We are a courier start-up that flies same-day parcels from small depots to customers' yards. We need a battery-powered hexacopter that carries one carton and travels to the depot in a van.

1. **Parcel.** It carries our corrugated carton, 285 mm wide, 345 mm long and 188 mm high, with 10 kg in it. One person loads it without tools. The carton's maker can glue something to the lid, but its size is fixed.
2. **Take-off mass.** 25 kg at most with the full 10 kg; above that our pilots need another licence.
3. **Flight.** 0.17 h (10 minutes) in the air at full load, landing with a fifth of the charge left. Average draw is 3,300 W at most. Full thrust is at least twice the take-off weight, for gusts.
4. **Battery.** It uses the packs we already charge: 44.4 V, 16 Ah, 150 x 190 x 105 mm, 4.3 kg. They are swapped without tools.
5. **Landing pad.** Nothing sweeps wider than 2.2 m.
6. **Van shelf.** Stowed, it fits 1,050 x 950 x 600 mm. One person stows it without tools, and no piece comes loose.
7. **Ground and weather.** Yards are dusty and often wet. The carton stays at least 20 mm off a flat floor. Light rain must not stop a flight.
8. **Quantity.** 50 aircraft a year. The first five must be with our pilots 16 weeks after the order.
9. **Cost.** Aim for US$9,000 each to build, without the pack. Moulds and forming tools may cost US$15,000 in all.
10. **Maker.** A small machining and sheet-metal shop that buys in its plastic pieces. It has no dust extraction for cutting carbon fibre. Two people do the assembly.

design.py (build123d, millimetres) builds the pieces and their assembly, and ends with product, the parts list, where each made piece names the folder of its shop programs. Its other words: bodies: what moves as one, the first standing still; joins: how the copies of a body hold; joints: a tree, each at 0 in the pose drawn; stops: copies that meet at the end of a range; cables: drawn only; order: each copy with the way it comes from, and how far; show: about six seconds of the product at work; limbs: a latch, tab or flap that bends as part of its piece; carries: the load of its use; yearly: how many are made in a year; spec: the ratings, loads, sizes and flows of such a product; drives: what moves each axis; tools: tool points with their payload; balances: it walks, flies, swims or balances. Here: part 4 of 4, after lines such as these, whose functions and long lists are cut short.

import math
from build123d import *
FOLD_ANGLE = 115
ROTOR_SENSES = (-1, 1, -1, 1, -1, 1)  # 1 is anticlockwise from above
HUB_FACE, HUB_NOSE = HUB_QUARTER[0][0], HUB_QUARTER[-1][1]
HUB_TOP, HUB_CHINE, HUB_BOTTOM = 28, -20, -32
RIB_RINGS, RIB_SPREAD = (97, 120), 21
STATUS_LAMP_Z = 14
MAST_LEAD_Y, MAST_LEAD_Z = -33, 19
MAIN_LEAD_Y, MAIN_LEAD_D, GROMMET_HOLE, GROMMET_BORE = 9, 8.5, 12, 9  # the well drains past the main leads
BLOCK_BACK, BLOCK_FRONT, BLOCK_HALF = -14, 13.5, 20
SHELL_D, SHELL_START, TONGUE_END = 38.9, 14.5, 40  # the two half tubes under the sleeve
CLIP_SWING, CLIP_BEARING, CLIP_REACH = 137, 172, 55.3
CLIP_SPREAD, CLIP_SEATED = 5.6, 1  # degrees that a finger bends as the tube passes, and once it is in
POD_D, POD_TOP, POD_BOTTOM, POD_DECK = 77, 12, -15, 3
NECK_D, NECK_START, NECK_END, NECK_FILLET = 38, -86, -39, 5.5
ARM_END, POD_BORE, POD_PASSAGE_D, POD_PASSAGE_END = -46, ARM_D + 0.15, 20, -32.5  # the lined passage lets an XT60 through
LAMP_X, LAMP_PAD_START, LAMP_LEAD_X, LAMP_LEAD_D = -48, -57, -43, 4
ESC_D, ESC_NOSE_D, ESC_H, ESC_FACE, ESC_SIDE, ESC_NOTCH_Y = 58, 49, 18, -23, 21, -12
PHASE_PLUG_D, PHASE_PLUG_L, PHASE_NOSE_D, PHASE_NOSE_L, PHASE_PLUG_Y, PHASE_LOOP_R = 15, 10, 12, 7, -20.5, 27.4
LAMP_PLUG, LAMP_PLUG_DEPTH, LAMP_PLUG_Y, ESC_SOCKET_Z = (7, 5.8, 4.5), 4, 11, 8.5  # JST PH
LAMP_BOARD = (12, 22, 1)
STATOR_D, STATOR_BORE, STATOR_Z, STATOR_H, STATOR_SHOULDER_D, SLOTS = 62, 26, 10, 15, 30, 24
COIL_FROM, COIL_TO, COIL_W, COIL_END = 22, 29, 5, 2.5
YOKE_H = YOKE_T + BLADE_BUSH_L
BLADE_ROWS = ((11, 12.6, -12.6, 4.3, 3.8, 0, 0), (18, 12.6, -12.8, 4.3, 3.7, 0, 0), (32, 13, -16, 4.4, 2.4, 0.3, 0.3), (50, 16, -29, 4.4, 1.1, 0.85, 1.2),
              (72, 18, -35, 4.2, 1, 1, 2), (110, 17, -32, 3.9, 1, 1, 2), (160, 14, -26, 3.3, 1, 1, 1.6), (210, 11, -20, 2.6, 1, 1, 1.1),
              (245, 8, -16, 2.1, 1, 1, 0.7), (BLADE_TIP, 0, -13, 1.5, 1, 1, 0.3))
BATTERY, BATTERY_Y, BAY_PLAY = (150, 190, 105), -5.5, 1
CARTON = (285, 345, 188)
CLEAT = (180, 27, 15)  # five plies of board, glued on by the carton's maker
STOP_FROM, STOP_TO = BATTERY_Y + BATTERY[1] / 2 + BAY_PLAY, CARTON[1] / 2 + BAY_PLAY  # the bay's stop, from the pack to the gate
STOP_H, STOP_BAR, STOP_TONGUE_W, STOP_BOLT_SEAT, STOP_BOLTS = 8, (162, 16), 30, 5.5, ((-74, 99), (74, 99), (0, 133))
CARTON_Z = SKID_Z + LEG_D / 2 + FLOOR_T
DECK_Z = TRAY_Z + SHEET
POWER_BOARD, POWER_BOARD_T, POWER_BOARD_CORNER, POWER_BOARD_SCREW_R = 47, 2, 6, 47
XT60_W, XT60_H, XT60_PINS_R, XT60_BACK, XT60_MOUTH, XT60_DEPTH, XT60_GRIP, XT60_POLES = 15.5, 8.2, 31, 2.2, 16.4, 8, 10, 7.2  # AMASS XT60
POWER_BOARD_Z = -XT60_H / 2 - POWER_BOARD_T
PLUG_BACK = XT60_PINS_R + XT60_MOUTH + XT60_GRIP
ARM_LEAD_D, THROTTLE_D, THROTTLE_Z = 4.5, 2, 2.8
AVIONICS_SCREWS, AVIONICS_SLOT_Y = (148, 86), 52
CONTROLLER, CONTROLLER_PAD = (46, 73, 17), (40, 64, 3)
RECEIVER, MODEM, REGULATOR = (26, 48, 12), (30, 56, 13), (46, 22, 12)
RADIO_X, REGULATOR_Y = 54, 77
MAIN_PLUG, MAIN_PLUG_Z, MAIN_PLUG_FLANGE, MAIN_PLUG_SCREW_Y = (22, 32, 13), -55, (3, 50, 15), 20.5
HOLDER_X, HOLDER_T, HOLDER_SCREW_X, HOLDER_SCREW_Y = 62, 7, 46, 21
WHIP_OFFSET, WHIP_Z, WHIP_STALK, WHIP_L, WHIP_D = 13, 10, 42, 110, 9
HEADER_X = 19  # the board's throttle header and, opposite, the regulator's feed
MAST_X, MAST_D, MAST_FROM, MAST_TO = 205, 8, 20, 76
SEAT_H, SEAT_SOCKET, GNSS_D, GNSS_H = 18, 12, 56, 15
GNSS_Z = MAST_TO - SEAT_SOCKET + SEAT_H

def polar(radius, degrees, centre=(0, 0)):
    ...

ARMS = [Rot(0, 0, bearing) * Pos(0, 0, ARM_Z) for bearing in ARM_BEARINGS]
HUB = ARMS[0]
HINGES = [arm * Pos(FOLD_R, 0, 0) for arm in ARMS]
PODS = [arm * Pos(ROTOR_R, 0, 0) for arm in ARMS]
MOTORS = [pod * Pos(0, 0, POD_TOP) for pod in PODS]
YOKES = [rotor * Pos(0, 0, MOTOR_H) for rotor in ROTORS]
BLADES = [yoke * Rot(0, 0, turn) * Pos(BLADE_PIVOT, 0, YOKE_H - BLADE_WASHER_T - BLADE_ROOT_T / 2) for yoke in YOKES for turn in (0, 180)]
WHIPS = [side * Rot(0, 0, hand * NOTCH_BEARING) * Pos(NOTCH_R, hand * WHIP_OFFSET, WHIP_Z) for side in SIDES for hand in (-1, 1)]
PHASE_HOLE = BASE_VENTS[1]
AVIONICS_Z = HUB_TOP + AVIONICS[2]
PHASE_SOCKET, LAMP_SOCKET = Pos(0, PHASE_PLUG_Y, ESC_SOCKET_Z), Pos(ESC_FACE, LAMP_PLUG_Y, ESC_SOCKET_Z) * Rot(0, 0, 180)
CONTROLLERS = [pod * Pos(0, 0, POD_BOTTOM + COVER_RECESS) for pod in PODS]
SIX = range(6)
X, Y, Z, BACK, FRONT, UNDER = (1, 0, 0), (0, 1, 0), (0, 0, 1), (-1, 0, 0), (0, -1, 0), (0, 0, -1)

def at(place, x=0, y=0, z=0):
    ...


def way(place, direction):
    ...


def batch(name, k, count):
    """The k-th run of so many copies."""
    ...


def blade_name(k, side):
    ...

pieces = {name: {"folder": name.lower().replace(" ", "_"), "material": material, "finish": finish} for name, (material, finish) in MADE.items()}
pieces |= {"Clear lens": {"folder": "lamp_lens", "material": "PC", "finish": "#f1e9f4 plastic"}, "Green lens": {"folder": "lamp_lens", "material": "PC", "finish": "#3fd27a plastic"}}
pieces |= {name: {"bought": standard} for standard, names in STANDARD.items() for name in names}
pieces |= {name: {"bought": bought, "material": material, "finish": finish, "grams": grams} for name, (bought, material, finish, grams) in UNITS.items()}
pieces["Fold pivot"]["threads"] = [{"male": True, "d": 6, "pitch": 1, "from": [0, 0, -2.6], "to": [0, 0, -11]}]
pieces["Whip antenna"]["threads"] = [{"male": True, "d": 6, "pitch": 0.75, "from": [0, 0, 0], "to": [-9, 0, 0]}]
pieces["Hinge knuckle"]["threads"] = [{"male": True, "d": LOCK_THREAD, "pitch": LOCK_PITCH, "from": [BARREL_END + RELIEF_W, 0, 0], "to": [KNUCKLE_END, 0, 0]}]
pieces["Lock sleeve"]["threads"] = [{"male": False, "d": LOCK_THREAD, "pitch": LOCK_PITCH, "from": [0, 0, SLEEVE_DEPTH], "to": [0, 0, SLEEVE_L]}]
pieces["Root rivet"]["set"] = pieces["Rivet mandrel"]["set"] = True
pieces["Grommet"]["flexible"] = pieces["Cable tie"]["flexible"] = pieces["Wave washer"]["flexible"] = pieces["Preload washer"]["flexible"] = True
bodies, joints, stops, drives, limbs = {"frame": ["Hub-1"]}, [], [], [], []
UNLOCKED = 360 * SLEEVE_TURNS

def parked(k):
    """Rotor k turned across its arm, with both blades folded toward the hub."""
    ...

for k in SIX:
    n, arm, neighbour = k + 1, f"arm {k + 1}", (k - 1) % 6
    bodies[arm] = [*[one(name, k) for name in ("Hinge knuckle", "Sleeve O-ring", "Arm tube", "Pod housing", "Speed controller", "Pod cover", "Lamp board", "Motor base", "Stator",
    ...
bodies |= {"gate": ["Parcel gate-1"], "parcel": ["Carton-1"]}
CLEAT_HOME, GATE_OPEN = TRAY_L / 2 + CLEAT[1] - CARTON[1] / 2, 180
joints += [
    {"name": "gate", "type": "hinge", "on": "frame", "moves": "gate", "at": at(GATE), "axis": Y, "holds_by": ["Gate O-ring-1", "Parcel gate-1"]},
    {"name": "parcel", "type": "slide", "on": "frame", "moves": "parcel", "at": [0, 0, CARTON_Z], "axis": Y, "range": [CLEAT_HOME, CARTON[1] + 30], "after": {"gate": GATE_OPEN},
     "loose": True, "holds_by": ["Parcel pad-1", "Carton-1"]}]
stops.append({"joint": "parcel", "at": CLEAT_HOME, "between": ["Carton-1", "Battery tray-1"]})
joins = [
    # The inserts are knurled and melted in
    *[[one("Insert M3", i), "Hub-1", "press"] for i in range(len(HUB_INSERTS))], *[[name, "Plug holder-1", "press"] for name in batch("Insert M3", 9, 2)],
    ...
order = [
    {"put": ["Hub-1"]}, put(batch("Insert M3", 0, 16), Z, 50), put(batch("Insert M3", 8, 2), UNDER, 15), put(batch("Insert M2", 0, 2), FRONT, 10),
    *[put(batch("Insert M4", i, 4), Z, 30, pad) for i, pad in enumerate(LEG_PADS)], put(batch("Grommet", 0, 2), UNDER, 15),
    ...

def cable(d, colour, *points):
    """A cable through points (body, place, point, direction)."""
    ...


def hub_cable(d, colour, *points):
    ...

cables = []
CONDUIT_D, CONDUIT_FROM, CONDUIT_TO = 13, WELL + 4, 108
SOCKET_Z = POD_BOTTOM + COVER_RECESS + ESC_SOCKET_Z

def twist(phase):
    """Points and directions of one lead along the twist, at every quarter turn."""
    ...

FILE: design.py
for k in SIX:
    arm = f"arm {k + 1}"
    conduit = [("frame", ARMS[k], CONDUIT_FROM), ("frame", HINGES[k], BLOCK_BACK), (arm, HINGES[k], SHELL_START), (arm, HINGES[k], CONDUIT_TO)]
    cables.append(cable(CONDUIT_D, "black", *[(body, place, (x, 0, 0), X) for body, place, x in conduit]))
    for d, colour, side, z, phase in ((ARM_LEAD_D, "red", -1, 0, 180), (ARM_LEAD_D, "black", 1, 0, 0), (THROTTLE_D, "white", 0, THROTTLE_Z, 90)):
        cables.append(cable(d, colour, ("frame", ARMS[k], (PLUG_BACK, side * XT60_POLES / 2, z), X), *[(body, place, (x, side * ARM_LEAD_D / 2, z), X) for body, place, x in conduit],
                            *[(arm, HINGES[k], *stop) for stop in twist(phase)], *[(arm, PODS[k], (x, -side * XT60_POLES / 2, -z), X) for x in (ARM_END - 8, ESC_FACE)]))
    # A phase lead: its place in the bush and in the plug; its radius and layer as it comes down, and its layer beside the controller's nose.
    for colour, in_bush, in_plug, radius, first, layer in (("blue", 90, 90, PHASE_LOOP_R + 5, 0, 1), ("yellow", 210, 330, PHASE_LOOP_R, -1, -1), ("orange", 330, 210, PHASE_LOOP_R, 0, 0)):
        lead, loop = polar(2.65, in_bush, PHASE_HOLE), ((radius, 55, first), (PHASE_LOOP_R, 10, layer), (PHASE_LOOP_R, -10, layer))
        cables.append(cable(ARM_LEAD_D, colour, (arm, MOTORS[k], (*lead, STATOR_Z - COIL_END), UNDER), (arm, MOTORS[k], (*lead, -POD_DECK), UNDER),
                            *[(arm, PODS[k], (*polar(r, bearing), SOCKET_Z + level * ARM_LEAD_D), (*polar(1, bearing - 90), 0)) for r, bearing, level in loop],
                            (arm, CONTROLLERS[k] * PHASE_SOCKET, (PHASE_PLUG_L, *polar(3.2, in_plug)), BACK)))
    for y, colour in ((0.7, "red"), (-0.7, "black")):
        cables.append(cable(1, colour, *[(arm, PODS[k], *stop) for stop in (
            ((LAMP_LEAD_X - 1.3, y, -NECK_D / 2 - LAMP_BOARD[2]), Z), ((LAMP_LEAD_X - 1, y, -11), Z), ((LAMP_LEAD_X + 4, y, -7), X),
            ((ESC_FACE - 8, -9, y - 9), FRONT), ((ESC_FACE - 4.7, -14, y - 10), X), ((ESC_FACE - 1.4, -9, y - 11), Y), ((ESC_FACE - 9, 5, y - 8), Y),
            ((ESC_FACE + LAMP_PLUG_DEPTH - LAMP_PLUG[0], LAMP_PLUG_Y + y, SOCKET_Z), X))]))
BOARD_TOP, PORT_Z, PORT_Y = POWER_BOARD_Z + POWER_BOARD_T, AVIONICS_Z + CONTROLLER_PAD[2] + 7, CONTROLLER[1] / 2 - 2
PLUG_END, UNIT_Z = HOLDER_X + 1.5 * MAIN_PLUG[0], AVIONICS_Z + 6
LOOP_X, LOOP_Y, PACK_LEAD_X = 122, 138, 55  # the pack's leads pass outside the right rear leg, so that it slides out of the bay with them
RECEIVER_CORES, MODEM_CORES = ((-2, "black"), (0, "red"), (2, "white")), ((-3, "black"), (-1, "red"), (1, "white"), (3, "yellow"))
for side, colour in ((1, "red"), (-1, "black")):
    y, z = side * MAIN_LEAD_Y, MAIN_PLUG_Z - 1.5 - 4.5 * side
    cables += [
        hub_cable(MAIN_LEAD_D, colour, ((0, y, POWER_BOARD_Z), UNDER), ((0, y, HUB_BOTTOM + 2), UNDER), ((26, y, MAIN_PLUG_Z), X), ((HOLDER_X - MAIN_PLUG[0] / 2, y, MAIN_PLUG_Z), X)),
        hub_cable(MAIN_LEAD_D, colour, ((PLUG_END, y, MAIN_PLUG_Z), X), ((LOOP_X, y + 26, z), Y), ((LOOP_X, LOOP_Y - 32, z - 14), Y),
                  (((LOOP_X + PACK_LEAD_X) / 2, LOOP_Y, z - 30), BACK), ((PACK_LEAD_X, LOOP_Y - 32, z - 38), FRONT), ((PACK_LEAD_X, BATTERY_Y + BATTERY[1] / 2, z - 38), FRONT)),
        hub_cable(2, colour, ((-HEADER_X, 1.25 * side, BOARD_TOP), Z), ((-11 - 2 * side, 22, 16), Y), ((-11 - 2 * side, AVIONICS_SLOT_Y - 2, HUB_TOP - 1), Z),
                  ((-11 - 2 * side, AVIONICS_SLOT_Y + 7, UNIT_Z), Y), ((-11 - 2 * side, REGULATOR_Y - REGULATOR[1] / 2, UNIT_Z), Y)),
        *[hub_cable(1.4, core, ((side * CONTROLLER[0] / 2, y, UNIT_Z + 1), (side, 0, 0)), ((side * (RADIO_X - (MODEM if side > 0 else RECEIVER)[0] / 2), y, UNIT_Z + 1), (side, 0, 0)))
          for y, core in (MODEM_CORES if side > 0 else RECEIVER_CORES)]]
cables += [
    hub_cable(3, "grey", ((HEADER_X, 0, BOARD_TOP), Z), ((4, -24, 14), FRONT), ((-8, -AVIONICS_SLOT_Y - 2, HUB_TOP), Z), ((-8, -AVIONICS_SLOT_Y + 10, PORT_Z), Y), ((-8, -PORT_Y, PORT_Z), Y)),
    hub_cable(3, "black", ((10, REGULATOR_Y - REGULATOR[1] / 2, UNIT_Z), FRONT), ((10, PORT_Y, PORT_Z), FRONT)),
    hub_cable(2, "black", ((0, -HUB_NOSE - LAMP_BOARD[2], STATUS_LAMP_Z + 4.2), Y), ((0, 8 - HUB_NOSE, STATUS_LAMP_Z + 5), Y), ((5, -RIB_RINGS[1] - 2, HUB_TOP), Z),
              ((5, -RIB_RINGS[1] + 10, PORT_Z), Y), ((3, -PORT_Y, PORT_Z), Y)),
    hub_cable(3.5, "black", ((MAST_X - GNSS_D / 2 + 3.5, 0, GNSS_Z), UNDER), ((MAST_X - 30, -22, 42), (-0.3, -0.4, -0.87)), ((HUB_FACE + 4, MAST_LEAD_Y, MAST_LEAD_Z), BACK),
              ((RIB_RINGS[1], MAST_LEAD_Y, MAST_LEAD_Z), BACK), ((RIB_RINGS[1] - 12, MAST_LEAD_Y, HUB_TOP + 3), Z), ((RIB_RINGS[1] - 24, MAST_LEAD_Y, PORT_Z + 3), BACK),
              ((28, -PORT_Y - 18, PORT_Z), BACK), ((13, -PORT_Y - 3, PORT_Z), Y), ((13, -PORT_Y, PORT_Z), Y))]
for whip in WHIPS:
    x, y = (math.copysign(1, v) for v in at(whip)[:2])
    cables.append(cable(1.8, "black", ("frame", HUB * whip, (-9, 0, 0), BACK), ("frame", HUB * whip, (-17, 0, 8), Z), ("frame", HUB * whip, (-17, 0, HUB_TOP - WHIP_Z), Z),
                        ("frame", HUB * whip, (-25, 0, UNIT_Z - WHIP_Z), BACK), ("frame", HUB, (x * RADIO_X, y * (MODEM if x > 0 else RECEIVER)[1] / 2, UNIT_Z), (0, -y, 0))))


def all_six(joint, value):
    return {f"{joint} {k + 1}": value for k in SIX}


def fingers(angle):
    return {limb["name"]: angle for limb in limbs}


SPUN = 1440
stowed = {joint: angle + (SPUN * ROTOR_SENSES[k] if joint.startswith("rotor") else 0) for k in SIX for joint, angle in parked(k).items()}
product = {
    "name": "Parcel delivery hexacopter", "yearly": 50, "balances": True,
    "pieces": pieces, "bodies": bodies, "joins": joins, "joints": joints, "stops": stops, "limbs": limbs, "drives": drives, "cables": cables, "order": order,
    "tools": [{"on": "Parcel rod-1", "at": [0, 0, CARTON_Z + CARTON[2] / 2], "payload_kg": 10}],
    "carries": [{"on": batch("Parcel rod", 0, 2), "newtons": 100}],
    "show": [
        {"light": True, "seconds": 0.3},
        {"move": {f"rotor {k + 1}": SPUN * ROTOR_SENSES[k] for k in SIX}, "seconds": 2, "steady": True},
        {"move": {"gate": GATE_OPEN}, "seconds": 0.3},
        {"move": {"parcel": CARTON[1]}, "seconds": 0.6},
        {"move": {"parcel": 0}, "seconds": 0.6},
        {"move": {"gate": 0}, "seconds": 0.3},
        {"move": stowed, "seconds": 0.8},
        {"move": {**all_six("lock", UNLOCKED), **all_six("clip", CLIP_SWING)}, "seconds": 0.7},
        {"move": {**all_six("fold", FOLD_ANGLE - 8), **fingers(CLIP_SPREAD)}, "seconds": 1.2},
        {"move": all_six("fold", FOLD_ANGLE), "seconds": 0.2},
        {"move": fingers(CLIP_SEATED), "seconds": 0.2}],
    "spec": {"grams": 15000, "volts": 44.4, "watts": 3300, "run_hours": 0.17,
             "loads": [{"on": "Propeller yoke-1", "newtons": 108, "way": Z, "at": at(YOKES[0], z=YOKE_H)},
                       {"on": blade_name(0, 0), "newtons": 2300, "way": way(BLADES[0], X), "at": at(BLADES[0], BLADE_ROWS[4][0])},
                       {"on": "Parcel gate-1", "newtons": 150, "way": Y, "at": [0, STOP_TO, CARTON_Z + CARTON[2] + CLEAT[2] / 2]},
                       {"on": "Bay stop-1", "newtons": 130, "way": Y, "at": [0, STOP_FROM, DECK_Z + STOP_H - 1]}]},
}
